**Kick-off: 5-inch FPV quadcopter**

Freestyle pilots want a ready-built quadcopter that they can crash, repair at the field and fly again the same afternoon. We will build 2,000 a year, sold without the battery.

**Flight.** Supply is a 6S lithium pack, 22.2 V nominal. Each of the four rotors must give 14 N at about 30,000 rpm, in bursts of a few seconds. The aircraft carries a 1300 mAh pack (2.3 N) and an action camera (1.6 N). Mass without either is to be 362 g.

**Size.** With propellers and antennas fitted it must go into a 350 x 350 x 130 mm case compartment.

**Use.** It flies outdoors in dry weather, and lands on grass, dust and hard ground. It must survive an upward knock of 100 N at any motor. A pilot must be able to change a bent arm with hand tools and no soldering. The flying camera must set by hand anywhere from level to 45 degrees up.

**What it must accept**
- Other makers' motors: four M3 on a 16 mm circle. Propellers: M5 bore.
- Control boards: M3 on a 30.5 mm square.
- Analogue video transmitter: 29 mm square, M2 on a 20 or 25.5 mm square.
- Flying camera: 19 mm wide, M2 side screws.
- Action camera: the usual finger hinge with an M5 bolt.
- GPS module 18 mm square; 915 MHz receiver with a 157 mm T antenna; 105 mm video antenna on an SMA socket.
- XT60 battery plug.

**Supply base.** We can call on machining, sheet metal, casting, forging, routing, extrusion, plastics and rubber moulding, printing, finishing and circuit-board assembly, besides the hobby trade's bought parts. Carbon-fibre laminate is not on our supply list.

# The design

Axes: x runs aft, y across, z up from the ground; the origin lies under the middle of the boards.

## What a full-throttle burst asks

1. **Loads.** Four rotors lift 4 x 14 = 56 N. I estimate 420 g dry, so with pack and camera the weight is 4.1 + 2.3 + 1.6 = 8.0 N and the burst reaches 7 g. The pack then presses with 16 N and the action camera with 11 N; I design for 17 and 12 N. The 100 N knock governs the arms.

## Keeping the body out of the discs

2. **Squashed X.** Motors stand at x = ±68, y = ±88.5, 223 mm across the diagonal. The 129.5 mm discs pass 6.5 mm apart fore and aft, and leave a 47.5 mm corridor for the upper body. A square X of 136 mm sides would bring the discs to 3 mm from the centreline, at the height of the top plate. A square of 177 mm fits the case, but its arms reach 95 mm beyond their last screw instead of 84, and bend about 45 % more.

3. **A 20 mm board bay.** Speed controller and flight controller stack on four M3 x 30 screws, whose tips end 1.5 mm under the top plate. An 18 mm bay would put them into it. A 250 x 20 mm hook-and-loop strap holds the pack down on the top plate. At 1.5 mm thick it would rub on the tips, so it runs between the front and rear pairs, over 3 mm clear of both.

## Arms that bend alone

4. **Four separate arms.** A one-piece frame has fewer joints, but one bent arm scraps it. Each root lies between the bottom and centre plates and is held by three M3 screws.

5. **7075-T6 arms, 5.5 mm thick.** A solid phenolic arm would see 100 N x 70 mm / 51 mm³ = 137 MPa in a knock, about its strength. The aluminium arm is hollowed from above to a 1.2 mm floor, which removes some 43 % of the shank's section. It keeps a section modulus near 28 mm³: 35 MPa at full thrust and 250 MPa in the knock, against a yield of about 500.

6. **Phenolic plates.** The bottom and centre plates are 3 mm, the top plate 2 mm. Phenolic is half as dense as aluminium and insulates under live boards. Six 20 mm standoffs and two 6061-T6 cage sides carry the top plate.

## Fourteen newtons at each tip

7. **Direct drive.** Gears would add mass and a grit trap at every arm tip. A 22 x 7 mm stator wound for 1960 rpm/V runs free at 1960 x 22.2 = 43,500 rpm. It gives 4.87 mN m/A, so 0.19 N m at 40 A. The propeller needs an estimated 0.144 N m for 14 N. The lasting rating is 0.1 N m, so full thrust is for bursts only.

8. **Motor build.** Base and bell are 7075-T6. Fourteen magnets sit in a mild steel ring of 1.35 mm wall, which carries half a pole's flux at about 1.6 T. Two 684 bearings stand 9.5 mm apart between centres. Thrust pushes the lower one against a shoulder, so its press fit isn't loaded. The hardened shaft is pressed into the bell but slides into the bearings, so no pressing force passes through the balls.

9. **Propellers.** Three polycarbonate blades of 94 mm pitch are moulded in two hands; diagonal pairs turn the same way. Our moulder needs walls over 1 mm, so the tips are 1.1 mm thick, at an estimated 8 % more torque than a thin blade.

## Cameras, radios and the ends that take the hits

10. **Flying camera.** One M2 screw a side pulls it against a silicone insert squeezed by 0.3 mm. Friction holds the tilt. At 7 g the 7.6 g camera, with its centre of mass within 10 mm of the pivot, asks about 5 N mm.

11. **Soft ends.** Arm guards with feet, the tail and the action-camera mount are TPU. The tail holds GPS, receiver and both antennas behind the frame, with the video antenna leaning back 45 degrees along the corridor.

12. **Wiring.** Three 20 AWG wires run along each arm under a cover, then arch to the speed controller's edge pads. The 12 AWG battery leads pass over the transmitter and rise at the rear. A 470 µF capacitor lies across the inlet. Small units plug into the flight controller; the video socket is the only one with 9 V and the only one with five ways, which keeps a wrong plug from putting 9 V on a 5 V unit.

## Making

- Routed phenolic: three plates. Routed 7075-T6: two arms of each hand.
- Turned, then milled: motor bases and bells. Turned: steel flux rings. Turned, hardened and ground: shafts in 420 stainless.
- Milled 6061-T6: cage sides.
- Injection moulded TPU: guards, tail, mount, beeper holder. At 8,000 guards a year moulds beat printing; the walls take draft.
- Injection moulded polycarbonate: propellers.
- Polycarbonate channel, extruded and sawn: wire covers.
- Pressed silicone: camera inserts. Contour-cut EPDM sheet: battery pad.
- FR4 boards, placed and reflowed.
- Bought: stators, magnets, bearings, fasteners, camera, radios, antennas, connectors, battery strap.

## Assembly and service

1. Lay the arms on the bottom plate, add the centre plate with its press nuts, and drive the screws from below. Fit the standoffs.
2. Build rotor and stator apart, balance the rotor, slide them together and fit the end screw.
3. Fix each motor with two screws; two more hold motor and guard together.
4. Fit the speed controller, solder the motor wires, tape on the covers, then stack the flight controller.
5. Fit transmitter, beeper, camera cage and loaded tail; plug in.
6. Glue the pad to the top plate and tape the strap under it. Close with the plate and fit the mount. Antenna and propellers go on last.

To change an arm, remove the top plate and one stack nut, peel off the wire cover and unscrew motor and guard. Draw the three root screws and slide the arm out; the motor stays on its wires.

## Check against the brief

| Target | Verdict |
|---|---|
| 362 g dry | Missed: estimated 420 g, strap included. The metal arms are 68 g of it; saving all 58 g there would leave 10 g for four arms. Question to the buyer: will 420 g do? |
| 350 x 350 x 130 mm | Met: about 309 x 307 x 113 mm, antenna included |
| 14 N a rotor at 30,000 rpm | To be tested; 0.144 N m needed, 0.19 N m peak |
| Pack and action camera | Seats and a battery strap provided; strength at 17 and 12 N to be tested. Without the strap the pack could fall in flight. Round a pack 40 mm wide and 50 mm high its ends lap by some 60 mm, which holds an estimated 60 x 20 x 0.05 = 60 N in shear, against 17 N |
| 100 N knock | To be tested: arm 250 MPa; plates an estimated 50 MPa |
| Arm change without soldering | Met: 8 roof, 3 root and 4 motor screws and one nut undo with hand tools; the wires stay soldered |
| Tilt, level to 45 degrees | To be tested, with the grip: at 45 degrees the camera's plug all but touches the beeper holder (21.5 - 12 x 0.7071 = 13.01 mm up, against 13.00), so the holder must be cut lower at the front |
| Listed interfaces | Met as drawn: motor holes on 16 mm, M5 shaft, boards on 30.5 mm, transmitter on 20 or 25.5 mm, 19 mm camera on M2, M5 finger hinge, 18 mm GPS seat, clips for the 157 mm antenna, SMA socket, XT60 |
| Dry weather; grass, dust, hard ground | Not shown: landings to be tested, once air gap and belly clearance (below) are settled |
| 2,000 a year | Processes suit it; not costed |

Weak spots still open:
- The speed controller needs moving air. An estimate for still air gives 168 °C at 6.3 W, so it must not run long on the bench. It senses its temperature and from 100 °C cuts back the motors' current by itself, but no lower than 10 A each. That leaves 10 x 4.87 = 48.7 mN m, so 14 x 48.7 / 144 = 4.7 N a rotor and 19 N in all, against a weight of 8.0 N: enough to land. Tests must confirm both figures.
- The arms' first resonance is estimated at 150 Hz, which the rotors cross at 9,000 rpm. The swing there has to be worked out; it may call for a stiffer shank.
- The 0.2 mm air gap tolerates little grit. For dust it must be widened or screened, and the torque reworked.
- Belly screw heads clear flat ground by only 1.85 mm. Rough ground needs taller feet on the guards.
- At 20 degrees of tilt the lens stands up to 7 mm ahead of the cage's edge. To shield it in a crash, the cage sides must reach farther forward.
- There is no fuse or switch; pulling the plug isolates. It stands between the rear propellers, so the flight controller is set to stop all rotors at a switch on the pilot's radio, and by itself after 1 s without signal. The instructions say to stop them before reaching for the plug.

Open points:
- Release waits for the changes named above and the working-out of the arms' swing, for the tests in the table, and for those of the heat limit and the rotor stop.
- It also waits for the buyer's answer on mass. A no means working out where else 58 g can go; the model that follows has no such saving.

design.py (build123d, millimetres) builds the pieces and their assembly, and ends with product, the parts list, where each made piece names the folder of its shop programs. Part 1 of 2:

FILE: design.py
"""5-inch 6S freestyle FPV quadcopter with a squashed X frame. The nose points to -x, the left side to -y."""
import functools
import math

from build123d import *


# ---- Frame: levels and stations
MOTOR_X, MOTOR_Y = 68, 88.5  # 223 across the diagonal
ARM_ANGLE = 56  # from the fore-aft line
ARM_Z, ARM_T = 6.5, 5.5  # the feet set the arms this high
PLATE_T, TOP_T, PAD_T = 3, 2, 2
BAY_H = 20
BELLY = ARM_Z - PLATE_T
ARM_TOP = ARM_Z + ARM_T
DECK = ARM_TOP + PLATE_T
ROOF = DECK + BAY_H
BACK = ROOF + TOP_T
STACK, INNER_STACK = 30.5, 20  # standard M3 board patterns
POST_X, POST_Y, POST_D = 29, 14, 5
REAR_X, REAR_Y = 74.5, 13
NOSE_TOP_X, NOSE_LOW_X = -50, -58.5  # screws into the cage
VTX_X, VTX_HOLES, VTX_WIDE_HOLES = 53.5, 20, 25.5  # standard M2 transmitter patterns
BEEPER_X, BEEPER_SPAN = -37, 20
TAB_X, TAB_L, TAB_T, TAB_H = -45, 5.5, 2.2, 2.8
TAB_SLOT = (8, 2.4)
M3_HOLE, M2_HOLE, PRESS_NUT_HOLE = 3.2, 2.2, 4.2
NUT_SINK_D, NUT_SINK = 6.5, 1  # keeps the inner press nuts and their screws' tips 3.5 under the speed controller
STRAP_W, STRAP_T, PACK_W, PACK_H = 20, 1.5, 40, 50  # the strap passes between the stack screws' tips

# ---- Outlines, as corners (x, y, radius). Those of symmetric pieces give the half at +y.
WAIST = [(19.5, 28.5, 1.5), (10, 18.3, 22)]  # shared by the bottom plate and the arms' roots
BOTTOM_PLATE = [(40.5, 0, 12), (36, 14, 12), (30, 21.8, 10), *WAIST, *[(-x, y, r) for x, y, r in WAIST[::-1]], (-35, 18, 30), (-63, 18, 3), (-68.5, 0, 4)]
NOSE_VENT = [(-63, 2.7, 1.1), (-50, 2.7, 2), (-41.5, 11.8, 1.1), (-53, 8.4, 5)]
REAR_VENT = [(9.7, 2.7, 1.1), (20, 2.7, 2), (28.5, 11.8, 1.1), (9.7, 4.9, 1.1)]
BEEPER_VENT = [(-31, 0, 1.1), (-38.5, 7.3, 1.1), (-46, 0, 1.1)]
CENTRE_PLATE = [(73, 8, 1.5), (78.2, 8, 3), (78.2, 17.3, 4), (70.5, 17.3, 8), (66, 15.7, 10), (42, 15.7, 15), (34, 19.5, 8), (17, 22, 15), (7, 18.3, 18),
                (-7, 18.3, 18), (-17, 22, 15), (-33.3, 18.3, 4), (-33.3, 10, 4), (-28, 7.5, 3)]
CENTRE_VENT = [(6, 0, 1.5), (0, 6, 1.5), (-6, 0, 1.5)]
VTX_VENT = [(44, 4.5, 2), (38, 8, 1.5)]
TOP_PLATE = [(69, 8.7, 2), (78.2, 8.7, 3.5), (78.2, 17.2, 4), (70.5, 17.2, 8), (65, 15.6, 10), (40, 15.6, 12), (33, 18.2, 10), (25, 18.2, 10), (19, 15.5, 12),
             (-19, 15.5, 12), (-25, 17.5, 8), (-53.4, 17.5, 3.3), (-53.4, 10.6, 3.3), (-47.5, 7, 7)]
PAD = [(59, 0, 1), (67.5, 8.5, 1.5), (65.5, 12, 2), (50, 12.3, 30), (33, 8, 16), (19, 13, 14), (8, 9.7, 12), (-5, 13, 18), (-17, 7, 25), (-23.5, 0, 1)]
PAD_WINDOWS = [[(-17, 3.5, 1.1), (-7, 3.5, 2), (1.5, 11, 1.1), (-10, 7.7, 5)],
               [(0.5, 2.5, 1.1), (12, 3, 6), (23.5, 6.8, 1.1), (20, 10, 1.1), (12, 6.4, 6), (3.5, 6.2, 1.5)],
               [(47.5, 7.3, 1.1), (55.5, 2, 1.1), (66.5, 9.7, 1.1), (51, 9.7, 1.5)]]
PAD_SPINE = [(50, 0, 1.1), (42.5, 4.4, 2), (37.5, 3.1, 3), (33, 5, 2), (19.5, 0, 1.1)]

# ---- Arm, from the motor's axis outward
MOTOR_HOLES = 16  # four M3 across the diagonals
RELIEF_D = 6.5
ARM_TIP = [(15.8, 5.2, 1.5), (8, 9.6, 3), (2, 9.6, 2), (-0.7, 7.9, 1.6), (-3.2, 9.6, 2), (-7.8, 9.6, 2), (-11.5, 6.3, 4)]
ARM_SHANK = [(-42, 4.1, 300), (-75, 5.3, 60)]
ARM_HEEL = [(30.9, 20, 3), (33.6, 17, 4), (33.6, 10.5, 4), (22, 5.7, 6), (0.05, 5.7, 1), (0.05, 18.3, 0)]  # in the frame's axes; the roots butt
ARM_DROP = [(7.2, 0, 1.1), (13, 3.3, 1.8), (15, 0, 1.8)]
ARM_FLOOR, CHANNEL_W, CHANNEL_INSET, MOTOR_POCKET_D = 1.2, 5.6, 0.5, 10
ROOT_POCKETS = [[(1.7, 7.3, 1.6), (6.7, 7.3, 1.6), (6.7, 12, 2), (11.8, 14, 1.6), (11.8, 18.4, 1.6), (6, 16.9, 10), (1.7, 16.7, 1.6)],
                [(13.3, 7.3, 1.6), (21.6, 7.3, 5), (27.6, 9.8, 1.6), (25.6, 12.5, 2), (25.6, 17, 1.6), (18.6, 17, 1.6), (18.6, 13.2, 3), (13.3, 11, 1.6)]]  # in the frame's axes
COVER_FROM, COVER_L, COVER_W, COVER_H, COVER_WALL, COVER_LIP = -78, 57, 9, 5, 1, 1.6
SLEEVE_AT, SLEEVE_L, WIRE_D = -20, 6, 1.6  # 20 AWG motor wires in a shrink sleeve

# ---- Arm guard
GUARD = [(21.8, 4, 2), (8.8, 11.3, 4), (1.2, 11.3, 2), (-0.4, 9, 1)]
GUARD_EDGE, GUARD_H, GUARD_RIM_H, GUARD_NOSE_X, GUARD_CHAMFER, GUARD_PLAY = 0.6, 6.6, 5.3, 13.6, 0.5, 0.1
GUARD_RECESS = [(9.2, 2.6, 1.5), (9.2, 13), (-2, 13), (-2, 2.6)]  # round a screw's head
LIMITER_D, LIMITER_L, LIMITER_GRIP = 4.5, 2, 0.1  # metal sleeves on which the guard's screws tighten
GUARD_FLOOR = LIMITER_L + 0.2  # squeezed by the screws' heads
FOOT_SOLE = [(16, 1.6, 0.6), (12.6, 3.5, 1), (11, 3.5, 0.6), (10.4, 2.7, 0.3)]
FOOT_X, FOOT_HOLLOW = 12.6, (1.5, 3, 4)  # cores the foot
TONGUE_FROM, TONGUE_W, TONGUE_END = -3.5, 4.6, 5.5
DRAFT = 1

# ---- Motor 2207, 1960 rpm/V
BASE_T, BASE_D, LUG_W, LUG_R = 3, 24, 5, 11.6  # the motor's screws end 0.5 inside the base, 2.3 under the winding
BASE_BRIDGE = [(10.8, 2.3, 0.5), (8.5, 5, 1.1)]
BASE_WINDOW = [(9.6, 2, 1.1), (7.8, 4.2, 1.1), (6.6, 2.9, 1.1)]
BASE_NOTCH = [(6.6, 3, 1.1)]
BRIDGE_RELIEF, BRIDGE_RISE = [(11.2, 4.4, 1.1), (7.6, 4.4, 1.1)], 0.6
COLUMN_D, COLUMN_H, SHOULDER_D, COLUMN_BORE = 11, 15, 12.6, 7.8
STATOR_SEAT_D = COLUMN_D - 0.03  # room for the retaining compound
BEARING_BORE, BEARING_D, BEARING_W, BEARING_RING_D = 4, 9, 4, 5.6  # 684 ZZ
BALL_CIRCLE, BALL_D, BALL_PLAY = 6.3, 1.3, 0.01
BEARING_SEAT_D = 8.99
BEARING_Z = (1.5, COLUMN_H - BEARING_W)
STATOR_D, STATOR_H, STATOR_Z, SLOTS = 22, 7, 6, 12
YOKE_D, TOOTH_W, SHOE_T, SLOT_GAP, COIL_END = 13, 1.7, 0.8, 1.3, 1.1
POLES, AIR_GAP, MAGNET_ARC = 14, 0.2, 20
BELL_D, RING_WALL, RING_Z, RING_H = 27.9, 1.35, 5.6, 9  # the wall carries half a pole's flux at about 1.6 T
RING_BORE = BELL_D - 2 * RING_WALL
RIM_Z = RING_Z + RING_H
SPIGOT_BORE, SPIGOT_D = 23.4, RING_BORE - 0.04  # room for the flux ring's adhesive
MAGNET_TOP = STATOR_Z + STATOR_H  # the magnets seat on the spigot's end
SPACER_W, SPACER_H = 1.1, 1.2  # teeth on the spigot, which space the magnets within 0.05
PUTTY_T, PUTTY_H, PUTTY_ARC = 0.5, 1.2, 30
RIM_H, RIM_CHAMFER, CROWN_Z = 1.6, 0.9, 19
WINDOW_Z = RIM_Z - 0.1  # the windows end just under the spokes, and leave the spigot whole
SEAT_Z, SEAT_D, SPOKE_PAIRS = 20.3, 9.5, 6
BELL_VEE = [(12.1, 0, 8), (11.2, 4.6, 0.8), (5.7, 0, 0.8)]
BELL_SLOT = [(11.8, 0.75, 0.8), (5.1, 1.9, 0.8)]
SHAFT_D, STUD_L, THREAD_L = 5, 14, 10  # M5 propeller shaft
JOURNAL_D = BEARING_BORE - 0.01  # slides into the bearings by hand: the O-ring can preload them, and the rotor pulls off once its screw is out
SHAFT_SEAT_D = SHAFT_D + 0.03  # pressed into the bell's reamed bore, which holds the shaft while the lock nut is run on or off
SHAFT_BORE, STUD_BORE = 2.05, 2.5
SHIM_T, ORING_CORD, ORING_GAP = 0.2, 1, 0.8
COLLAR_Z, COLLAR_D, COLLAR_T = COLUMN_H + SHIM_T + ORING_GAP, 6.5, 0.8
END_THREAD, END_THREAD_L, END_WASHER_T = 2.5, 6, 0.5
LEAD_IN = 0.3

# ---- Propeller 5.1 x 3.7 x 3
PROP_R, PROP_PITCH, BLADES, ROOT_ANGLE = 64.75, 94, 3, 30
HUB_D, HUB_H, HUB_BORE = 13, 7, 5.15
HUB_POCKET_R, HUB_POCKET_D, HUB_POCKET_H = 4.5, 1.6, 4.5
TRAILING_T, CAMBER = 0.3, 0.03
BLADE_WALL, NOSE_L, TAIL_L = 1.1, 1.6, 1.4
# radius, leading edge, trailing edge, thickness, height of the chord's middle
BLADE = [(3.5, 4.3, -4.8, 3.2, 3.3), (8, 5.8, -5, 2.8, 2.9), (14, 7.1, -5.8, 1.9, 2.6), (22, 7.3, -6.3, 1.5, 2.4), (32, 6.6, -5.6, 1.35, 3), (42, 5.7, -4.4, 1.2, 3.4),
         (52, 4.6, -3.1, 1.15, 3.6), (59, 3.8, -2.4, 1.1, 3.7), (62.5, 3.2, -2.1, 1.1, 3.7), (PROP_R - 0.05, 1, -1.9, 1.1, 3.5)]
PROP_NUT_H = 7

# ---- Camera cage, in the frame's x and z
CAGE_T, CAGE_RECESS, CAGE_CHAMFER = 5, 1.4, 0.4
CAGE = [(-55, ROOF, 0.5), (-66.2, 14.3, 0.8), (-61.2, ARM_Z, 0.5), (TAB_X - TAB_L / 2, ARM_Z, 0.8), (TAB_X - TAB_L / 2, ARM_Z - TAB_H, 0.5), (TAB_X + TAB_L / 2, ARM_Z - TAB_H, 0.5),
        (TAB_X + TAB_L / 2, ARM_Z, 0.8), (-40.6, ARM_Z, 0.5), (-40.6, 10.8, 1), (-44.3, 17.7, 2), (-35.3, 33.7, 0.8), (-35.3, ROOF, 0.5)]
CAGE_WINDOW = [(-53.3, 32, 1.1), (-62.8, 14.5, 1.5), (-59.7, 9.7, 1.1), (-43.2, 9.7, 1.1), (-47.5, 17.8, 4), (-39.5, 32, 1.1)]
CAGE_WEB = [(-54, 24), (-52, 18.5), (-45, 17), (-41, 24.5)]
CAGE_CORNER, CAGE_TAP_DEPTH = 0.8, 4.5
PIVOT_X, PIVOT_Z, CAMERA_TILT = -53, 21.5, 20
EGG_LEAN, EGG, EGG_WALL = 24, [(1.6, 4.2), (-2.6, 2.8)], 1.5  # two circles along the egg: place and radius
CAMERA_W, CAMERA_BACK, CAMERA_FRONT, LENS_FRONT, LENS_D = 19, 7, 2.5, 13.3, 14  # micro camera
CAMERA_LEAD = (13.8, 3.6)  # behind and above the pivot
INSERT_PLUG, INSERT_FLANGE, INSERT_SQUEEZE, INSERT_GRIP = 2.6, 0.9, 0.3, 0.15
CAGE_IN = POST_Y - CAGE_T / 2

# ---- Action-camera mount: the usual three prongs and M5 bolt
MOUNT_T, MOUNT_RISE, MOUNT_EAR, MOUNT_W = 2.5, 0.8, 4.6, 34.6
PRONG_X, PRONG_Z, PRONG_R = -35.5, 10.3, 7
PRONG_MID, PRONG_GAP, PRONG_SIDE = 3, 3.2, 4.6
PRONG_BORE, PRONG_NUT, PRONG_NUT_DEEP, PRONG_SPOT, PRONG_SPOT_DEEP = 5.2, 8.1, 3, 9, 1.2
PRONG_TOE, PRONG_DRAFT, PRONG_CHAMFER = -46, 0.6, 0.4

# ---- Tail, from the rear standoffs' feet
TAIL_FRONT, SLEEVE_FRONT, SLEEVE_IN, SLEEVE_OUT = 3.9, -4, 9.3, 17
TAIL_SIDE = [(TAIL_FRONT, -2.7), (13, -2.5), (24.2, 6.5), (24.5, 12.5), (15, 22), (TAIL_FRONT, 22.2)]
TAIL_PLAN = [(24.5, 7.5), (12, 15.2), (TAIL_FRONT, 16.4)]
TAIL_BEVEL = 2.6
TAIL_GROOVES = [[(4, 13.4), (5.2, 13.4), (9.6, 21.3), (8, 21.3)],  # beside the antenna; the others lie on the flank, as seen from behind
                [(8.9, 11), (13.6, 2.6), (13.6, 4.2), (9.8, 11), (12.6, 18.6), (11.8, 18.6)],
                [(11, 11.8), (11.7, 11.8), (13.8, 17.4), (13.1, 17.4)], [(11.7, 9.6), (12.4, 9.6), (14.1, 14), (13.4, 14)]]
TAIL_WALL, GROOVE_DEEP, ROOF_STEP_X, ROOF_STEP = 2, 1.1, 11, 0.5
SMA_X, SMA_Z, SMA_LEAN, SMA_HOLE = 20.5, 16.5, 45, 6.5  # SMA bulkhead, 1/4-36
SMA_FLATS, SMA_FLANGE_T, SMA_BODY, SMA_GRIP = 8, 2, (4.5, 4.5, 2.8), 0.1  # its hexagon lies in a pocket
SHELF_Z, ROOM_END = 3.8, 21
GPS_X, GPS_SIZE, GPS_RIM, GPS_SHIELD_H, GPS_BOARD_T, GPS_PATCH_H = 8, 18, 1.5, 1.5, 0.8, 4
GPS_LIP, GPS_BARB, GPS_RAIL_X = 1.4, 0.5, -2.6  # its board slides in two grooves and snaps behind two barbs, which the standoffs then lock
TUNNEL_Z, TUNNEL_W, TUNNEL_H = -1, 11, 3.8
DIPOLE_X, DIPOLE_Z, DIPOLE_SPAN, BOOT_D = 10.3, -5.2, 157, 3.6
CLIP_IN, CLIP_OUT, CLIP_END, CLIP_LOW, CLIP_MOUTH, CLIP_BORE = 6.5, 11.1, 15, -9.7, 2.2, BOOT_D - 0.2

# ---- Boards and bought electrics
BOARD_T, GROMMET_HOLE, GROMMET_D, GROMMET_LOW, GROMMET_HIGH = 1.6, 4, 6, 2.5, 1.2
PRESS_NUT_H, STACK_SPACER = 1.5, 3
GROMMET_H = GROMMET_LOW + BOARD_T + GROMMET_HIGH
ESC_Z = DECK + PRESS_NUT_H + GROMMET_LOW
FC_Z = ESC_Z + GROMMET_H + STACK_SPACER
ESC = [(24, 5.2, 1), (25.4, 6.4, 1.5), (25.4, 11.6, 2), (20, 12.4, 1), (20, 19.5, 2), (18, 21.5, 1), (-18, 21.5, 1), (-20, 19.5, 2), (-20, 12.4, 1), (-21.5, 11, 1.5)]
FC_SIZE, FC_CORNER = 37.5, 3.5
PHASE_PITCH, PHASE_Y = 5.8, 19.8
LEAD_X, LEAD_Y, LEAD_HOLE, LEAD_D = 22.3, 8.3, 3, 4.2  # 12 AWG
CAP_X, CAP_D, CAP_L, CAP_LEGS, CAP_LEG_D = 24.3, 10, 12.5, 5, 0.6  # its vent is 2.2 clear of the transmitter
CAP_Z, CAP_PAD = ESC_Z + BOARD_T + CAP_LEG_D / 2, (10, 6, 1.6)
SOCKET_L, SOCKET_H, PLUG_OUT, PLUG_GRIP = 4.3, 2.9, 1.5, 0.04  # JST SH, 1 mm pitch
# ways, board, middle of the mouth, the way it faces
SOCKETS = {"esc": (8, ESC_Z, -20.7, 0, 180), "stack": (8, FC_Z, -18, 0, 180), "camera": (3, FC_Z, -18, -9.4, 180), "beeper": (2, FC_Z, -18, 8.9, 180),
           "video": (5, FC_Z, 11, 8.4, 0), "receiver": (4, FC_Z, 11, -7.9, 0), "gps": (4, FC_Z, 11, 0, 0)}  # the only one with 9 V is the only one with five ways
VTX_SIZE, VTX_H, VTX_LIFT, VTX_SKIRT = 29, 6.5, 2, 1.3
VTX_CORNER, VTX_FIN_H, VTX_FIN_T, VTX_FINS, VTX_BUTTON_X = 6, 1.4, 0.7, (-5, 3.5, 6.5), 6
BEEPER_D, BEEPER_H, HOLDER_WALL, HOLDER_EAR, HOLDER_EAR_T = 9, 5.5, 1.3, 2.6, 1.5
RECEIVER_X, RECEIVER_SIZE = 10.5, (23, 11, 3.8)
SMA_STUD, SMA_NUT_H, SMA_NOSE, ANTENNA_AT = 9, 1.8, (4.6, 2), 4
SMA_WASHER_D, SMA_WASHER_T = 9.6, 0.5
XT60_AT, XT60_LEAN, XT60_TWIST, XT60_CAP_H, XT60_PINS = (100.5, 4, 60), 31, -28, 11, 7.2

UP = (Align.CENTER, Align.CENTER, Align.MIN)
DOWN = (Align.CENTER, Align.CENTER, Align.MAX)


def both(half):
    """The corners of a symmetric outline, from those at +y."""
    return [*half, *[(x, -y, *r) for x, y, *r in half[::-1] if y]]


def flipped(corners):
    return [(x, -y, *r) for x, y, *r in corners[::-1]]


def pairs(*places):
    return [(x, side * y) for x, y in places for side in (-1, 1)]


def square(size, x=0):
    return pairs((x - size / 2, size / 2), (x + size / 2, size / 2))


def outline(corners):
    """A face inside corners (x, y) or (x, y, radius)."""
    spots, edges, ends = [Vector(c[0], c[1]) for c in corners], [], []
    for k, (spot, corner) in enumerate(zip(spots, corners)):
        back, on = (spots[k - 1] - spot).normalized(), (spots[(k + 1) % len(spots)] - spot).normalized()
        half, radius = math.radians(back.get_angle(on)) / 2, corner[2] if len(corner) > 2 else 0
        ends.append((spot + back * radius / math.tan(half), spot + (back + on).normalized() * radius * (1 / math.sin(half) - 1), spot + on * radius / math.tan(half)))
    for k, (start, middle, end) in enumerate(ends):
        assert (start - ends[k - 1][2]).dot(spots[k] - spots[k - 1]) > 0, f"the radius at {corners[k]} is too large"
        edges.append(Edge.make_line(ends[k - 1][2], start))
        if (end - start).length > 1e-6:
            edges.append(Edge.make_three_point_arc(start, middle, end))
    face = Face(Wire(edges))
    return face if face.normal_at().Z > 0 else -face


def turned(profile):
    """The half section (radius, z) of a round piece, to be revolved about Z."""
    return Plane.XZ * outline(profile)


def along_arm(u, v):
    """The rear right arm's own coordinates in the frame's."""
    c, s = math.cos(math.radians(ARM_ANGLE)), math.sin(math.radians(ARM_ANGLE))
    return MOTOR_X + u * c - v * s, MOTOR_Y + u * s + v * c


def on_arm(x, y):
    c, s = math.cos(math.radians(ARM_ANGLE)), math.sin(math.radians(ARM_ANGLE))
    return (x - MOTOR_X) * c + (y - MOTOR_Y) * s, (y - MOTOR_Y) * c - (x - MOTOR_X) * s


MOTOR_SCREWS = square(MOTOR_HOLES / math.sqrt(2))
ROOT_SCREWS = [on_arm(INNER_STACK / 2, INNER_STACK / 2), on_arm(STACK / 2, STACK / 2), on_arm(POST_X, POST_Y)]
POSTS = pairs((-POST_X, POST_Y), (POST_X, POST_Y))
REAR_POSTS = pairs((REAR_X, REAR_Y))
BEEPER_SCREWS = pairs((BEEPER_X, BEEPER_SPAN / 2))
WINDOWS = [both(PAD_SPINE), *PAD_WINDOWS, *map(flipped, PAD_WINDOWS)]
PHASE_PADS = pairs(*[((k - 2.5) * PHASE_PITCH, PHASE_Y) for k in range(6)])


# ======== Frame
def make_bottom_plate():
    with BuildPart() as plate:
        with BuildSketch():
            add(outline(both(BOTTOM_PLATE)))
            for vent in (NOSE_VENT, flipped(NOSE_VENT), REAR_VENT, flipped(REAR_VENT), both(BEEPER_VENT)):
                add(outline(vent), mode=Mode.SUBTRACT)
            with Locations(*pairs((TAB_X, POST_Y))):
                SlotOverall(*TAB_SLOT, mode=Mode.SUBTRACT)
        extrude(amount=PLATE_T)
        with Locations(*square(STACK), *square(INNER_STACK), *POSTS, *pairs((NOSE_LOW_X, POST_Y))):
            Hole(M3_HOLE / 2)
        with Locations(*BEEPER_SCREWS):
            Hole(M2_HOLE / 2)
    return plate.part


def make_centre_plate():
    with BuildPart() as plate:
        with BuildSketch():
            add(outline(both(CENTRE_PLATE)))
            for vent in (CENTRE_VENT, VTX_VENT):
                add(outline(both(vent)), mode=Mode.SUBTRACT)
        extrude(amount=PLATE_T)
        with Locations(*square(STACK)):
            Hole(PRESS_NUT_HOLE / 2)
        with Locations(*[(x, y, PLATE_T) for x, y in square(INNER_STACK)]):
            CounterBoreHole(PRESS_NUT_HOLE / 2, NUT_SINK_D / 2, NUT_SINK)
        with Locations(*POSTS, *REAR_POSTS):
            Hole(M3_HOLE / 2)
        with Locations(*square(VTX_HOLES, VTX_X), *square(VTX_WIDE_HOLES, VTX_X)):
            Hole(M2_HOLE / 2)
    return plate.part


def make_top_plate():
    with BuildPart() as plate:
        with BuildSketch():
            add(outline(both(TOP_PLATE)))
            for window in WINDOWS:
                add(outline(window), mode=Mode.SUBTRACT)
        extrude(amount=TOP_T)
        with Locations(*POSTS, *REAR_POSTS, *pairs((NOSE_TOP_X, POST_Y))):
            Hole(M3_HOLE / 2)
    return plate.part


def make_battery_pad():
    with BuildPart() as pad:
        with BuildSketch():
            add(outline(both(PAD)))
            for window in WINDOWS:
                add(outline(window), mode=Mode.SUBTRACT)
        extrude(amount=PAD_T)
    return pad.part


def make_battery_strap():
    """Closed round the pack's place; z = 0 is the top plate's underside."""
    high = TOP_T + PAD_T + PACK_H
    with BuildPart() as strap:
        with BuildSketch(Plane.YZ):
            with Locations((0, high / 2)):
                RectangleRounded(PACK_W + 2 * STRAP_T, high + 2 * STRAP_T, 2 + STRAP_T)
                RectangleRounded(PACK_W, high, 2, mode=Mode.SUBTRACT)
        extrude(amount=STRAP_W / 2, both=True)
    return strap.part


def arm_hollows():
    """Two pockets in the root, the channel under the wire cover and the pocket under the motor."""
    with BuildSketch() as hollows:
        add([outline([(*on_arm(x, y), r) for x, y, r in pocket]) for pocket in ROOT_POCKETS])
        with Locations((COVER_FROM + COVER_L / 2, 0)):
            SlotOverall(COVER_L - 2 * CHANNEL_INSET, CHANNEL_W)
        Circle(MOTOR_POCKET_D / 2)
    return hollows.faces().sort_by(Axis.X)


@functools.cache
def make_arm():
    """The front left and the rear right one."""
    root = [(*on_arm(x, y), r) for x, y, r in (*ARM_HEEL, WAIST[1])]
    inner_edge = [(u, -v, min(r, 3) if k else r) for k, (u, v, r) in enumerate(ARM_SHANK)]
    hollows = arm_hollows()
    with BuildPart() as arm:
        with BuildSketch():
            add(outline([*ARM_TIP, *ARM_SHANK, *root[::-1], *inner_edge[::-1], *flipped(ARM_TIP)]))
            add(outline(both(ARM_DROP)), mode=Mode.SUBTRACT)
        extrude(amount=ARM_T)
        with BuildSketch(Plane.XY.offset(ARM_FLOOR)):
            add(hollows)
        extrude(amount=ARM_T, mode=Mode.SUBTRACT)
        with Locations(*MOTOR_SCREWS, *ROOT_SCREWS):
            Hole(M3_HOLE / 2)
        Hole(RELIEF_D / 2)
    return arm.part


def make_mirrored_arm():
    with BuildPart() as arm:
        add(mirror(make_arm(), Plane.XZ, mode=Mode.PRIVATE))
    return arm.part


COVER_SECTION = [(side * y, z) for side, order in ((1, 1), (-1, -1)) for y, z in [
    (COVER_W / 2 - 0.4, COVER_H), (COVER_W / 2, COVER_H - 0.4), (COVER_W / 2, 0), (COVER_W / 2 - COVER_LIP, 0),
    (COVER_W / 2 - COVER_LIP, COVER_WALL), (COVER_W / 2 - COVER_WALL, COVER_WALL), (COVER_W / 2 - COVER_WALL, COVER_H - COVER_WALL)][::order]]


def make_wire_cover():
    """A channel whose inturned lips are taped to the arm."""
    with BuildPart() as cover:
        with BuildSketch(Plane.YZ):
            add(outline(COVER_SECTION))
        extrude(amount=COVER_L)
    return cover.part


def make_arm_guard():
    """Bumper and foot round the arm's tip; z = 0 is the arm's underside."""
    tip = [(u + GUARD_PLAY * (k == 0), v + GUARD_PLAY, r) for k, (u, v, r) in enumerate(ARM_TIP[:3])]
    pocket = [*tip, (ARM_TIP[3][0] - 0.4, ARM_TIP[3][1] + GUARD_PLAY, 0), (-5, ARM_TIP[3][1], 0)]
    plan = outline(both(GUARD))
    with BuildPart() as nose:
        extrude(plan, GUARD_H, taper=DRAFT)
        chamfer(nose.faces().sort_by(Axis.Z)[-1].edges(), GUARD_CHAMFER)
        split(bisect_by=Plane((GUARD_NOSE_X, 0, GUARD_RIM_H), z_dir=(1, 0, -1)))  # ramps up from the rims
    with BuildPart() as guard:
        extrude(plan, GUARD_RIM_H, taper=DRAFT)
        chamfer(guard.faces().sort_by(Axis.Z)[-1].edges(), GUARD_CHAMFER)
        add(nose.part)
        extrude(outline(both(pocket)), GUARD_H + 1, taper=-DRAFT, mode=Mode.SUBTRACT)
        extrude(plan, GUARD_EDGE, dir=(0, 0, -1))
        loft([Pos(0, 0, -GUARD_EDGE) * plan, Pos(0, 0, -ARM_Z) * outline(both(FOOT_SOLE))])
        with BuildSketch(Plane.XY.offset(-GUARD_FLOOR)):
            add([outline(GUARD_RECESS), outline(flipped(GUARD_RECESS))])
        extrude(amount=-ARM_Z, taper=-3 * DRAFT, mode=Mode.SUBTRACT)
        with BuildSketch(Plane.XZ):
            add(outline([(TONGUE_FROM, 0), (TONGUE_FROM, -LIMITER_L), (TONGUE_END, -ARM_Z / 2), (TONGUE_END, 0)]))
        extrude(amount=TONGUE_W / 2, both=True)  # skid over the shaft's end
        with Locations((FOOT_X, 0)):
            Cone(*FOOT_HOLLOW, align=DOWN, mode=Mode.SUBTRACT)
        with Locations(*MOTOR_SCREWS[2:]):
            Cylinder((LIMITER_D - LIMITER_GRIP) / 2, GUARD_FLOOR, align=DOWN, mode=Mode.SUBTRACT)
    return guard.part


# ======== Camera cage
def egg(more=0):
    """The insert's outline about the camera's pivot, its long axis along y."""
    (y0, r0), (y1, r1) = [(y, r + more) for y, r in EGG]
    rise = (r0 - r1) / (y0 - y1)
    with BuildSketch() as shape:
        for y, r in ((y0, r0), (y1, r1)):
            with Locations((0, y)):
                Circle(r)
        flank = [(r * math.sqrt(1 - rise ** 2), y - r * rise) for y, r in ((y0, r0), (y1, r1))]
        add(outline([*flank, *[(-x, y) for x, y in flank[::-1]]]))
    return shape.sketch


def cage_openings():
    """The windows above and below the ring, and the insert's seat."""
    at = Pos(PIVOT_X, PIVOT_Z) * Rot(0, 0, -EGG_LEAN)
    ring, seat = at * egg(EGG_WALL), at * egg()
    with BuildSketch() as openings:
        add(outline(CAGE_WINDOW))
        add(ring, mode=Mode.SUBTRACT)
        add(outline(CAGE_WEB), mode=Mode.SUBTRACT)
        offset(amount=-CAGE_CORNER)
        offset(amount=CAGE_CORNER)  # corners as round as the cutter
        add(seat)
    return openings.sketch


@functools.cache
def make_left_cage_side():
    """Lies flat: x and y are the frame's x and z, and the outer face is up."""
    openings = cage_openings()
    with BuildPart() as side:
        extrude(outline(CAGE), CAGE_T)
        extrude(Pos(0, 0, CAGE_T - CAGE_RECESS) * outline(CAGE_WINDOW), CAGE_RECESS, mode=Mode.SUBTRACT)
        chamfer(side.faces().sort_by(Axis.Z)[-1].edges(), CAGE_CHAMFER)
        extrude(openings, CAGE_T, dir=(0, 0, 1), mode=Mode.SUBTRACT)
        with Locations((TAB_X, ARM_Z, 0), (TAB_X, ARM_Z, CAGE_T)):
            Box(2 * TAB_L, 2 * TAB_H, CAGE_T - TAB_T, align=(Align.CENTER, Align.MAX, Align.CENTER), mode=Mode.SUBTRACT)  # thins the tab
        with Locations(Location((NOSE_LOW_X, ARM_Z, CAGE_T / 2), (90, 0, 0)), Location((NOSE_TOP_X, ROOF, CAGE_T / 2), (-90, 0, 0))):
            Cylinder(1.5, CAGE_TAP_DEPTH, align=DOWN, mode=Mode.SUBTRACT)  # M3
    return side.part


def make_right_cage_side():
    with BuildPart() as side:
        add(mirror(make_left_cage_side(), Plane.XY, mode=Mode.PRIVATE))
    return side.part


def make_camera_insert():
    """Its flange is squeezed between camera and cage; z = 0 is the cage's inner face."""
    plug, flange = egg(INSERT_GRIP), egg(INSERT_FLANGE)
    with BuildPart() as insert:
        extrude(plug, INSERT_PLUG, dir=(0, 0, 1))
        extrude(flange, CAGE_IN - CAMERA_W / 2 + INSERT_SQUEEZE, dir=(0, 0, -1))
        Hole(M2_HOLE / 2)
    return insert.part


# ======== Soft fittings
def mount_plan():
    x0, x1, y, r = NOSE_TOP_X, -POST_X, POST_Y, MOUNT_EAR
    return outline(both([(x1 + r, y + r, r - 1), (x1 - r + 1, y + r, 2), (x1 - r - 1, MOUNT_W / 2, 2), (x0 + r + 1, MOUNT_W / 2, 2), (x0 + r - 1, y + r, 2),
                         (x0 - r, y + r, r - 0.2), (x0 - r, y - r, r - 0.6), (x0 + 1.2, y - r - 3.2, 7)]))


def make_action_camera_mount():
    """z = 0 lies on the top plate."""
    half = PRONG_MID / 2 + PRONG_GAP + PRONG_SIDE
    top, lean = PRONG_Z + PRONG_R, math.tan(math.radians(PRONG_DRAFT)) * PRONG_R
    plan = mount_plan()
    with BuildPart() as prongs:
        with BuildSketch(Plane.XZ):
            add(outline([(PRONG_X + PRONG_R + 0.2, 1), (PRONG_X + PRONG_R, top, PRONG_R - 0.1), (PRONG_X - PRONG_R + 1.6, top, PRONG_R - 0.1), (PRONG_TOE + 1.3, MOUNT_T + 1.2, 4), (PRONG_TOE - 2.2, MOUNT_T - 0.2), (PRONG_TOE - 2.3, 1)]))
        extrude(amount=half + 1, both=True)
        with BuildSketch(Plane.YZ):
            for y, wide in ((0, PRONG_MID), (half - PRONG_SIDE / 2, PRONG_SIDE), (PRONG_SIDE / 2 - half, PRONG_SIDE)):
                add(outline([(y - wide / 2 - lean, 0), (y + wide / 2 + lean, 0), (y + wide / 2 - 1.5 * lean, top), (y - wide / 2 + 1.5 * lean, top)]))
        extrude(amount=2 * PRONG_TOE, mode=Mode.INTERSECT)
        flanks = [face for face in prongs.faces() if abs(face.normal_at().Y) > 0.9]
        chamfer([edge for face in flanks for edge in face.edges() if edge.bounding_box().max.Z > MOUNT_T - 0.1], PRONG_CHAMFER)
    with BuildPart() as mount:
        extrude(plan, MOUNT_T)
        chamfer(mount.faces().sort_by(Axis.Z)[-1].edges(), PRONG_CHAMFER)
        with BuildSketch(Plane.XY.offset(MOUNT_T)):
            with Locations((PRONG_X - 1.5, 0)):
                Rectangle(2 * PRONG_R + 4.5, 2 * half + 3)
        extrude(amount=MOUNT_RISE, taper=55)  # blends the prongs into the foot
        with Locations((PRONG_X, 0, MOUNT_T)):
            Box(4 * PRONG_R, 2 * half - PRONG_SIDE, MOUNT_RISE, align=UP, mode=Mode.SUBTRACT)  # the gaps clear a camera's fingers of radius 7.5
        add(prongs.part)
        with BuildSketch():  # lip round the top plate's front ears
            add(plan)
            add(offset(outline(both(TOP_PLATE)), 0.1, mode=Mode.PRIVATE), mode=Mode.SUBTRACT)
            with Locations((NOSE_TOP_X + 2, 0)):
                Rectangle(40, 40, align=(Align.MIN, Align.CENTER), mode=Mode.SUBTRACT)
        extrude(amount=-TOP_T + 0.1)
        with Locations(*pairs((NOSE_TOP_X, POST_Y), (-POST_X, POST_Y))):
            Hole(M3_HOLE / 2)
        add(mount_bores(), mode=Mode.SUBTRACT)
    return mount.part


def mount_bores():
    """The bolt's hole, with the nut's pocket on the left and the head's on the right."""
    half = PRONG_MID / 2 + PRONG_GAP + PRONG_SIDE
    across = Plane((PRONG_X, 0, PRONG_Z), x_dir=(1, 0, 0), z_dir=(0, -1, 0))
    with BuildPart() as bores:
        with BuildSketch(across):
            Circle(PRONG_BORE / 2)
        extrude(amount=half, taper=-PRONG_DRAFT, both=True)
        with BuildSketch(across.offset(half - PRONG_NUT_DEEP)):
            RegularPolygon(PRONG_NUT / 2, 6, major_radius=False, rotation=30)
        extrude(amount=PRONG_NUT_DEEP + 1, taper=-DRAFT)
        with BuildSketch(across.offset(PRONG_SPOT_DEEP - half)):
            Circle(PRONG_SPOT / 2)
        extrude(amount=-PRONG_SPOT_DEEP - 1)
    return bores.part


SMA_SEAT = Location((SMA_X, 0, SMA_Z), (0, SMA_LEAN, 0))
GPS_BOARD_Z = SHELF_Z + GPS_SHIELD_H
GPS_LIP_Z = GPS_BOARD_Z + GPS_BOARD_T + GPS_LIP


def tail_hull():
    (_, low), (_, high), wide, end = TAIL_SIDE[0], TAIL_SIDE[-1], TAIL_PLAN[-1][1], TAIL_PLAN[0][0]
    with BuildPart() as hull:
        extrude(Plane.XZ * outline(TAIL_SIDE), wide + 1, both=True)
        extrude(outline(both(TAIL_PLAN)), 30, both=True, mode=Mode.INTERSECT)
        bevelled = lambda x, y: Plane.YZ.offset(x) * outline([(side * (y + dy), z) for side, order in ((1, 1), (-1, -1)) for dy, z in
                                                              [(-TAIL_BEVEL - 1, high + 1), (3, high - TAIL_BEVEL - 3), (3, low + TAIL_BEVEL + 3), (-TAIL_BEVEL - 1, low - 1)][::order]])
        loft([bevelled(TAIL_FRONT, wide), bevelled(end, wide - 3)], mode=Mode.INTERSECT)
        extrude(Plane.XZ * outline([(ROOF_STEP_X, high + 1), (ROOF_STEP_X, high - ROOF_STEP - 0.1), (end, high - ROOF_STEP - 0.4), (end, high + 1)]), wide, both=True, mode=Mode.SUBTRACT)
    return hull.part


def tail_rooms():
    """The room for GPS and antenna socket, and the receiver's tunnel. All is open toward the front, with draft."""
    roof, slope = TAIL_SIDE[-1][1] - TAIL_WALL - ROOF_STEP, SMA_X + SMA_Z - (TAIL_WALL + SMA_FLANGE_T) * math.sqrt(2)
    ahead, front, rear, edge = SLEEVE_FRONT - 1, GPS_X - GPS_SIZE / 2, GPS_X + GPS_SIZE / 2, GPS_SIZE / 2
    ceiling = [(ROOM_END, slope - ROOM_END), (slope - roof + 0.2, roof - 0.2), (ahead, roof)]
    with BuildPart() as upper:
        extrude(Plane.XZ * outline([(ahead, GPS_LIP_Z - 0.1), (ROOM_END, GPS_LIP_Z + 0.2), *ceiling]), SLEEVE_OUT, both=True)
        extrude(outline(both([(ROOM_END, 6), (rear - 1, SLEEVE_IN - 0.3), (TAIL_FRONT, SLEEVE_IN)])), 30, both=True, mode=Mode.INTERSECT)
    with BuildPart() as grooves:
        low, high = GPS_BOARD_Z, GPS_BOARD_Z + GPS_BOARD_T
        extrude(Plane.XZ * outline([(ahead, low - 0.15), (rear, low + 0.06), (rear, high - 0.06), (ahead, high + 0.15)]), SLEEVE_OUT, both=True)
        extrude(outline(both([(rear, edge - 0.17), (front, edge), (front, edge - GPS_BARB), (front - 0.5, edge - GPS_BARB), (GPS_RAIL_X, edge + 0.1), (ahead, edge + 0.1)])),
                30, both=True, mode=Mode.INTERSECT)
    with BuildSketch(Plane(SMA_SEAT).offset(-TAIL_WALL)) as hexagon:
        RegularPolygon((SMA_FLATS - SMA_GRIP) / 2, 6, major_radius=False)
    with BuildPart() as rooms:
        extrude(Plane.XZ * outline([(ahead, SHELF_Z - 0.14), (rear + 1, SHELF_Z + 0.14), (ROOM_END, GPS_LIP_Z), *ceiling]), SLEEVE_OUT, both=True)
        extrude(outline(both([(ROOM_END, 6), (rear - 1, edge - GPS_RIM + 0.1), (ahead, edge - GPS_RIM + 0.3)])), 30, both=True, mode=Mode.INTERSECT)
        add([upper.part, grooves.part])
        extrude(hexagon.sketch, -SMA_FLANGE_T - 0.5)  # keeps the socket from turning
        extrude(hexagon.sketch, 2 * SMA_FLANGE_T + 1, dir=(-1, 0, 0))
        with BuildSketch(Plane.YZ.offset(TAIL_FRONT)):
            with Locations((0, TUNNEL_Z + TUNNEL_H / 2)):
                RectangleRounded(TUNNEL_W, TUNNEL_H, 0.6)
        extrude(amount=ROOM_END, taper=0.6)
    return rooms.part


def make_tail():
    """Slides down the rear standoffs."""
    hull, rooms = tail_hull(), tail_rooms()
    with BuildPart() as grooves:
        with BuildSketch(Plane.YZ.offset(TAIL_PLAN[1][0])):
            for groove in TAIL_GROOVES:
                add([outline(groove), outline([(-y, z) for y, z in groove])])
        extrude(amount=TAIL_PLAN[0][0])
        add(Pos(-GROOVE_DEEP, 0, 0) * hull, mode=Mode.SUBTRACT)
    with BuildPart() as clips:
        with BuildSketch(Plane.XZ):
            add(outline([(TAIL_FRONT, -2), (TAIL_FRONT, CLIP_LOW), (CLIP_END, CLIP_LOW + 0.2, 0.8), (CLIP_END, DIPOLE_Z - BOOT_D / 2 - 0.2), (DIPOLE_X + 2.2, DIPOLE_Z - CLIP_MOUTH / 2),
                         (DIPOLE_X, DIPOLE_Z - CLIP_MOUTH / 2), (DIPOLE_X, DIPOLE_Z + CLIP_MOUTH / 2), (DIPOLE_X + 2.2, DIPOLE_Z + CLIP_MOUTH / 2),
                         (CLIP_END, DIPOLE_Z + BOOT_D / 2 + 0.2), (CLIP_END, -0.8), (CLIP_END - 3, -0.8)]))
            with Locations((DIPOLE_X, DIPOLE_Z)):
                Circle(CLIP_BORE / 2, mode=Mode.SUBTRACT)
        extrude(amount=CLIP_OUT, both=True)
        jaw = [(TAIL_FRONT, CLIP_IN), (CLIP_END, CLIP_IN + 0.2), (CLIP_END, CLIP_OUT - 0.2), (TAIL_FRONT, CLIP_OUT)]
        extrude([outline(jaw), outline(flipped(jaw))], 2 * CLIP_LOW, dir=(0, 0, 1), mode=Mode.INTERSECT)
    sleeve = [(TAIL_FRONT, SLEEVE_IN), (TAIL_FRONT, SLEEVE_OUT), (SLEEVE_FRONT + 1.8, SLEEVE_OUT - 0.1), (SLEEVE_FRONT, SLEEVE_OUT - 1.9), (SLEEVE_FRONT, SLEEVE_IN + 1.5), (SLEEVE_FRONT + 1.4, SLEEVE_IN + 0.1)]
    with BuildPart() as tail:
        add(hull)
        add(grooves.part, mode=Mode.SUBTRACT)
        add(clips.part)
        extrude([outline(sleeve), outline(flipped(sleeve))], BAY_H, dir=(0, 0, 1))
        with BuildSketch(Plane.XZ):  # carries the GPS's grooves forward along the sleeves
            add(outline([(TAIL_FRONT, SHELF_Z + 0.1), (TAIL_FRONT, GPS_LIP_Z), (GPS_RAIL_X, GPS_LIP_Z - 0.15), (GPS_RAIL_X, SHELF_Z + 0.25)]))
        extrude(amount=SLEEVE_IN + 0.5, both=True)
        add(rooms, mode=Mode.SUBTRACT)
        for z, lean, align in ((0, 1, UP), (BAY_H, -1, DOWN)):
            with Locations(*[(0, y, z) for _, y in REAR_POSTS]):
                Cone(*(POST_D / 2, POST_D / 2 - 0.1)[::lean], BAY_H / 2, align=align, mode=Mode.SUBTRACT)  # grips the standoff
        with Locations(SMA_SEAT):
            Cylinder(SMA_HOLE / 2, TAIL_WALL, align=DOWN, mode=Mode.SUBTRACT)
    return tail.part


def make_beeper_holder():
    with BuildPart() as holder:
        with BuildSketch():
            SlotCenterToCenter(BEEPER_SPAN, 2 * HOLDER_EAR, rotation=90)
        extrude(amount=HOLDER_EAR_T)
        with BuildSketch():
            Circle(BEEPER_D / 2 + HOLDER_WALL)
        extrude(amount=BEEPER_H + 1, taper=DRAFT)
        Cone(BEEPER_D / 2, BEEPER_D / 2 - 0.1, BEEPER_H, align=UP, mode=Mode.SUBTRACT)
        Hole(BEEPER_D / 2 - 1)
        with Locations(*pairs((0, BEEPER_SPAN / 2))):
            Hole(M2_HOLE / 2)
    return holder.part


# ======== Motor
BASE_PROFILE = [(BEARING_SEAT_D / 2 + LEAD_IN, 0), (BASE_D / 2, 0), (BASE_D / 2, BASE_T), (SHOULDER_D / 2, BASE_T), (SHOULDER_D / 2, STATOR_Z), (STATOR_SEAT_D / 2, STATOR_Z),
                (STATOR_SEAT_D / 2, COLUMN_H - LEAD_IN), (STATOR_SEAT_D / 2 - LEAD_IN, COLUMN_H), (BEARING_SEAT_D / 2 + LEAD_IN, COLUMN_H), (BEARING_SEAT_D / 2, COLUMN_H - LEAD_IN),
                (BEARING_SEAT_D / 2, BEARING_Z[1]), (COLUMN_BORE / 2, BEARING_Z[1]), (COLUMN_BORE / 2, BEARING_Z[0] + BEARING_W), (BEARING_SEAT_D / 2, BEARING_Z[0] + BEARING_W), (BEARING_SEAT_D / 2, LEAD_IN)]


def spun(corners, angle):
    c, s = math.cos(math.radians(angle)), math.sin(math.radians(angle))
    return [(x * c - y * s, x * s + y * c, *r) for x, y, *r in corners]


def base_plan():
    """Four lugs, with a bridge on each side and a notch at each end; the wires leave by the inner notch. Also the bridges' windows and reliefs."""
    lug, corners = [(LUG_R, -LUG_W / 2, 0.5), (LUG_R, LUG_W / 2, 0.5)], []
    for k in range(4):
        between = BASE_BRIDGE if k % 2 else BASE_NOTCH
        corners += spun([*flipped(between), *between], 90 * k) + spun(lug, 90 * k + 45)
    return outline(corners), *[[outline(spun(both(shape), angle)) for angle in (-90, 90)] for shape in (BASE_WINDOW, BRIDGE_RELIEF)]


def make_motor_base():
    plan, windows, reliefs = base_plan()
    with BuildPart() as base:
        revolve(turned(BASE_PROFILE), Axis.Z)
        extrude(plan, COLUMN_H, mode=Mode.INTERSECT)
        extrude(windows, BASE_T, dir=(0, 0, 1), mode=Mode.SUBTRACT)
        extrude(reliefs, BRIDGE_RISE, dir=(0, 0, 1), mode=Mode.SUBTRACT)
        with Locations(*MOTOR_SCREWS):
            Cylinder(1.5, BASE_T, align=UP, mode=Mode.SUBTRACT)  # M3
    return base.part


BELL_TOP = [(SEAT_D / 2, SEAT_Z), (SEAT_D / 2, CROWN_Z), (BELL_D / 2 - RIM_CHAMFER - 0.9, RIM_Z + RIM_H), (BELL_D / 2 - RIM_CHAMFER, RIM_Z + RIM_H), (BELL_D / 2, RIM_Z + RIM_H - RIM_CHAMFER)]

BELL_FOOT = MAGNET_TOP - SPACER_H
BELL_SPIGOT = [(BELL_D / 2, RIM_Z), (SPIGOT_D / 2, RIM_Z), (SPIGOT_D / 2, BELL_FOOT + LEAD_IN), (SPIGOT_D / 2 - LEAD_IN, BELL_FOOT)]
BELL_INSIDE = [(SPIGOT_BORE / 2, BELL_FOOT), (SPIGOT_BORE / 2, RIM_Z), (SHAFT_D / 2 + 2.5, COLLAR_Z + COLLAR_T), (SHAFT_D / 2 + LEAD_IN, COLLAR_Z + COLLAR_T), (SHAFT_D / 2, COLLAR_Z + COLLAR_T + LEAD_IN)]


def make_motor_bell():
    with BuildPart() as bell:
        revolve(turned([(SHAFT_D / 2, SEAT_Z), *BELL_TOP, *BELL_SPIGOT, *BELL_INSIDE]), Axis.Z)
        with BuildSketch(Plane.XY.offset(WINDOW_Z)):
            with PolarLocations(0, SPOKE_PAIRS):
                add(outline(both(BELL_VEE)))
            with PolarLocations(0, SPOKE_PAIRS, 180 / SPOKE_PAIRS):
                add(outline(both(BELL_SLOT)))
        extrude(amount=SEAT_Z, mode=Mode.SUBTRACT)
        with BuildSketch():  # the magnets' places
            Circle(BELL_D / 2)
            with PolarLocations(SPIGOT_BORE / 2, POLES):
                Rectangle(3, SPACER_W, mode=Mode.SUBTRACT)
        extrude(amount=MAGNET_TOP, mode=Mode.SUBTRACT)
    return bell.part


def make_flux_ring():
    with BuildPart() as ring:
        with BuildSketch():
            Circle(BELL_D / 2)
            Circle(RING_BORE / 2, mode=Mode.SUBTRACT)
        extrude(amount=RING_H)
    return ring.part


SHAFT_TOP = SEAT_Z + STUD_L
SHAFT_PROFILE = [(JOURNAL_D / 2 - LEAD_IN, BEARING_Z[0]), (JOURNAL_D / 2, BEARING_Z[0] + LEAD_IN), (JOURNAL_D / 2, COLLAR_Z), (COLLAR_D / 2, COLLAR_Z), (COLLAR_D / 2, COLLAR_Z + COLLAR_T),
                 (SHAFT_SEAT_D / 2, COLLAR_Z + COLLAR_T), (SHAFT_SEAT_D / 2, SEAT_Z), (SHAFT_D / 2, SEAT_Z + LEAD_IN), (SHAFT_D / 2, SHAFT_TOP - 0.6), (SHAFT_D / 2 - 0.6, SHAFT_TOP)]


def make_motor_shaft():
    with BuildPart() as shaft:
        revolve(turned([(SHAFT_BORE / 2, BEARING_Z[0]), *SHAFT_PROFILE, (STUD_BORE / 2, SHAFT_TOP), (STUD_BORE / 2, COLLAR_Z), (SHAFT_BORE / 2, COLLAR_Z - 0.14)]), Axis.Z)
        with Locations((0, 0, BEARING_Z[0])):
            Cylinder(END_THREAD / 2, END_THREAD_L, align=UP, mode=Mode.SUBTRACT)
    return shaft.part


def make_stator_core():
    with BuildPart() as core:
        with BuildSketch():
            Circle(STATOR_D / 2)
            Circle(STATOR_D / 2 - SHOE_T, mode=Mode.SUBTRACT)
            with PolarLocations(STATOR_D / 2, SLOTS, 180 / SLOTS):
                Rectangle(4 * SHOE_T, SLOT_GAP, mode=Mode.SUBTRACT)
            with PolarLocations((STATOR_D - SHOE_T) / 4, SLOTS):
                Rectangle((STATOR_D - SHOE_T) / 2, TOOTH_W)
            Circle(YOKE_D / 2)
            Circle(COLUMN_D / 2, mode=Mode.SUBTRACT)
        extrude(amount=STATOR_H)
    return core.part


def make_stator_winding():
    inner, outer = YOKE_D / 2 + 0.1, STATOR_D / 2 - SHOE_T - 0.3
    with BuildPart() as coil:
        for r in (inner, outer):
            with BuildSketch(Plane((r, 0, STATOR_H / 2), x_dir=(0, 1, 0), z_dir=(1, 0, 0))):
                RectangleRounded(1.85 * r * math.tan(math.pi / SLOTS), STATOR_H + 2 * COIL_END, COIL_END)
        loft()
        Box(STATOR_D, TOOTH_W, STATOR_H, align=UP, mode=Mode.SUBTRACT)
    with BuildPart() as winding:
        with PolarLocations(0, SLOTS):
            add(coil.part)
        with BuildSketch(Plane.XY.offset(-COIL_END - 0.1)):
            Circle(inner + 1.3)
            Circle(inner + 0.2, mode=Mode.SUBTRACT)
        extrude(amount=0.9)  # the links from coil to coil
    return winding.part


def make_magnet():
    with BuildPart() as magnet:
        revolve(turned([(r, z) for r, order in ((STATOR_D / 2 + AIR_GAP, 1), (RING_BORE / 2 - 0.02, -1)) for z in (0, STATOR_H)[::order]]), Axis.Z, MAGNET_ARC)
    return magnet.part


def make_balancing_putty():
    with BuildPart() as putty:
        revolve(turned([(SPIGOT_BORE / 2, 0), (SPIGOT_BORE / 2, PUTTY_H), (SPIGOT_BORE / 2 - PUTTY_T, PUTTY_H, 0.4), (SPIGOT_BORE / 2 - PUTTY_T, 0, 0.4)]), Axis.Z, PUTTY_ARC)
    return putty.part


# ======== Propeller
def blade_angle(radius):
    return min(math.atan(PROP_PITCH / (2 * math.pi * radius)), math.radians(ROOT_ANGLE))


def mean_point(station, share, hand):
    """The point of a blade's cambered mean line at this share of the way from leading to trailing edge."""
    radius, lead, trail, _, middle = station
    y, arch = lead + (trail - lead) * share, 4 * CAMBER * (lead - trail) * share * (1 - share)
    return Vector(radius, hand * y, middle + (y - (lead + trail) / 2) * math.tan(blade_angle(radius)) + arch / math.cos(blade_angle(radius)))


def blade_section(station, hand):
    """An aerofoil: an elliptic nose, a body that is thickest at a third of the chord, and a tail that curves in to the trailing edge."""
    radius, lead, trail, thick, _ = station
    slant = math.cos(blade_angle(radius))
    chord, steps, points = (lead - trail) / slant, [k / 16 for k in range(-16, 17)], []
    for step in steps:
        share = (1 - math.cos(2.7 * step)) / (1 - math.cos(2.7))  # crowds the points at both edges
        nose, tail = max(1 - share * chord / NOSE_L, 0), max(1 - (1 - share) * chord / TAIL_L, 0)
        body = BLADE_WALL + (thick - BLADE_WALL) * math.sin(math.pi * share ** 0.6)
        half = math.sqrt(1 - nose ** 2) * (body - (body - TRAILING_T) * tail ** 2) / 2
        points.append(mean_point(station, share, hand) + Vector(0, 0, math.copysign(half / slant, step)))
    return Face(Wire([Edge.make_spline(points, parameters=steps), Edge.make_line(points[-1], points[0])]))


def propeller_blade(hand):
    with BuildPart() as blade:
        loft([blade_section(station, hand) for station in BLADE])
    return blade.part


def propeller(hand):
    """hand 1 turns anticlockwise, seen from above."""
    blade = propeller_blade(hand)
    with BuildPart() as prop:
        with BuildSketch():
            Circle(HUB_D / 2)
        extrude(amount=HUB_H, taper=DRAFT)
        with PolarLocations(0, BLADES):
            add(blade)
        Cone(HUB_BORE / 2 + 0.04, HUB_BORE / 2 - 0.04, HUB_H, align=UP, mode=Mode.SUBTRACT)
        with PolarLocations(HUB_POCKET_R, 2 * BLADES, 90 / BLADES):
            Cone(HUB_POCKET_D / 2, HUB_POCKET_D / 2 - 0.1, HUB_POCKET_H, align=UP, mode=Mode.SUBTRACT)
    return prop.part


def make_anticlockwise_propeller():
    return propeller(1)


def make_clockwise_propeller():
    return propeller(-1)


# ======== Boards
def make_speed_controller():
    with BuildPart() as board:
        extrude(outline(both(ESC)), BOARD_T)
        with Locations(*square(STACK)):
            Hole(GROMMET_HOLE / 2)
        with Locations(*pairs((LEAD_X, LEAD_Y))):
            Hole(LEAD_HOLE / 2)
    return board.part


def make_flight_controller():
    with BuildPart() as board:
        with BuildSketch():
            RectangleRounded(FC_SIZE, FC_SIZE, FC_CORNER)
        extrude(amount=BOARD_T)
        with Locations(*square(STACK)):
            Hole(GROMMET_HOLE / 2)
    return board.part


# ======== Bought parts
def make_sleeve(outside, bore, length):
    with BuildPart() as sleeve:
        Cylinder(outside / 2, length, align=UP)
        Hole(bore / 2)
    return sleeve.part


def make_button_screw(d, length, flange=0):
    """ISO 7380; with a flange, ISO 7380-2."""
    head, high, key = {2: (3.5, 1.2, 1.3), 2.5: (4.7, 1.4, 1.5), 3: (5.7, 1.65, 2)}[d]
    with BuildPart() as screw:
        with BuildSketch(Plane.XZ):
            with BuildLine():
                Polyline((0.42 * head / 1.8, high), (0, high), (0, -length), (0.38 * d, -length), (d / 2, 0.12 * d - length), (d / 2, 0), (head / 2, 0), (head / 2, 0.25))
                RadiusArc((head / 2, 0.25), (0.42 * head / 1.8, high), -0.55 * head)
            make_face()
        revolve(axis=Axis.Z)
        if flange:
            Cylinder(flange / 2, 0.6, align=UP)
        with BuildSketch(Plane.XY.offset(high)):
            RegularPolygon(key / 2, 6, major_radius=False)
        extrude(amount=-0.7 * high, mode=Mode.SUBTRACT)
    return screw.part


def make_nut(d, flats, high):
    with BuildPart() as nut:
        with BuildSketch():
            RegularPolygon(flats / 2, 6, major_radius=False)
        extrude(amount=high)
        revolve(turned([(d / 2, 0), (flats / 2, 0), (0.6 * flats, 0.06 * flats), (0.6 * flats, high - 0.06 * flats), (flats / 2, high), (d / 2, high)]), Axis.Z, mode=Mode.INTERSECT)
    return nut.part


def make_beeper_nut():
    """M2, with a nylon insert."""
    hexagon = make_nut(2, 4, 1.6)
    with BuildPart() as nut:
        add(hexagon)
        revolve(turned([(1, 1), (1.9, 1), (1.9, 1.6), (1.6, 2.2), (1, 2.2)]), Axis.Z)
    return nut.part


def make_propeller_nut():
    hexagon = make_nut(SHAFT_D, 8, 5)
    with BuildPart() as nut:
        add(hexagon)
        revolve(turned([(SHAFT_D / 2, 0), (5.3, 0), (5.3, 0.8), (3.9, 1.6), (3.9, PROP_NUT_H, 0.9), (2.9, PROP_NUT_H), (SHAFT_D / 2, PROP_NUT_H - 0.5)]), Axis.Z)
    return nut.part


def make_press_nut():
    with BuildPart() as nut:
        Cylinder(6.3 / 2, PRESS_NUT_H, align=UP)
        Cylinder(PRESS_NUT_HOLE / 2, 0.9, align=DOWN)
        Hole(1.5)
    return nut.part


def make_bearing_outer_ring():
    with BuildPart() as ring:
        r, shield = BEARING_D / 2, BEARING_RING_D / 2 + 0.1
        revolve(turned([(shield, 0.2), (r - 0.7, 0.2), (r - 0.7, 0), (r, 0, 0.15), (r, BEARING_W, 0.15), (r - 0.7, BEARING_W), (r - 0.7, BEARING_W - 0.2), (shield, BEARING_W - 0.2)]), Axis.Z)
        with Locations((0, 0, BEARING_W / 2)):
            Torus(BALL_CIRCLE / 2, BALL_D / 2)  # the row of balls
    return ring.part


def make_bearing_inner_ring():
    with BuildPart() as ring:
        Cylinder(BEARING_RING_D / 2, BEARING_W, align=UP)
        Hole(BEARING_BORE / 2)
        with Locations((0, 0, BEARING_W / 2)):
            Torus(BALL_CIRCLE / 2, BALL_D / 2 + BALL_PLAY, mode=Mode.SUBTRACT)  # the raceway, which takes the O-ring's preload
    return ring.part


def make_o_ring():
    with BuildPart() as ring:
        Torus((BEARING_BORE + ORING_CORD) / 2, ORING_CORD / 2)
    return ring.part


def make_grommet():
    """z = 0 is the board's underside."""
    with BuildPart() as grommet:
        revolve(turned([(1.5, -GROMMET_LOW), (GROMMET_D / 2, -GROMMET_LOW, 0.4), (GROMMET_D / 2, 0), (GROMMET_HOLE / 2, 0), (GROMMET_HOLE / 2, BOARD_T), (GROMMET_D / 2, BOARD_T),
                        (GROMMET_D / 2, BOARD_T + GROMMET_HIGH, 0.4), (1.5, BOARD_T + GROMMET_HIGH)]), Axis.Z)
    return grommet.part


def make_wire_sleeve():
    with BuildPart() as sleeve:
        with BuildSketch(Plane.YZ):
            with Locations((0, WIRE_D / 2 + 0.5)):
                SlotOverall(3 * WIRE_D + 1.4, WIRE_D + 1)
                SlotOverall(3 * WIRE_D + 0.6, WIRE_D + 0.2, mode=Mode.SUBTRACT)
        extrude(amount=SLEEVE_L)
    return sleeve.part


def make_solder_joint():
    with BuildPart() as joint:
        revolve(turned([(0, 0), (1.5, 0), (1.5, 2, 1.3), (0, 2)]), Axis.Z)
    return joint.part


def make_capacitor():
    """Lies along x, with its legs on the speed controller's pads."""
    with BuildPart() as capacitor:
        with BuildSketch(Plane.YZ):
            Circle(CAP_D / 2)
        extrude(amount=CAP_L)
        fillet(capacitor.edges().filter_by(GeomType.CIRCLE), 0.6)
        with BuildSketch(Plane.YZ):
            with Locations((-CAP_LEGS / 2, 0), (CAP_LEGS / 2, 0)):
                Rectangle(CAP_LEG_D, CAP_LEG_D)
        extrude(amount=-3.3)
    return capacitor.part


def make_capacitor_pad():
    """Foam tape, as the can presses it. It takes the can's weight off the legs, and gives as the board floats."""
    with BuildPart() as pad:
        Box(*CAP_PAD, align=UP)
        with Locations((0, 0, CAP_Z - DECK)):
            Cylinder(CAP_D / 2, CAP_L, rotation=(0, 90, 0), mode=Mode.SUBTRACT)
    return pad.part


def make_socket(ways):
    """Side entry, its mouth at x = 0 facing +x."""
    with BuildPart() as socket:
        Box(SOCKET_L, ways + 2, SOCKET_H, align=(Align.MAX, Align.CENTER, Align.MIN))
        with Locations((0, 0, SOCKET_H / 2)):
            Box(3, ways + 0.8, 1.8, align=(Align.MAX, Align.CENTER, Align.CENTER), mode=Mode.SUBTRACT)
        with Locations((0, ways / 2 - 0.5, SOCKET_H / 2 + 0.9)):
            Box(3, 0.6, 0.3, align=(Align.MAX, Align.CENTER, Align.MIN), mode=Mode.SUBTRACT)  # key
    return socket.part
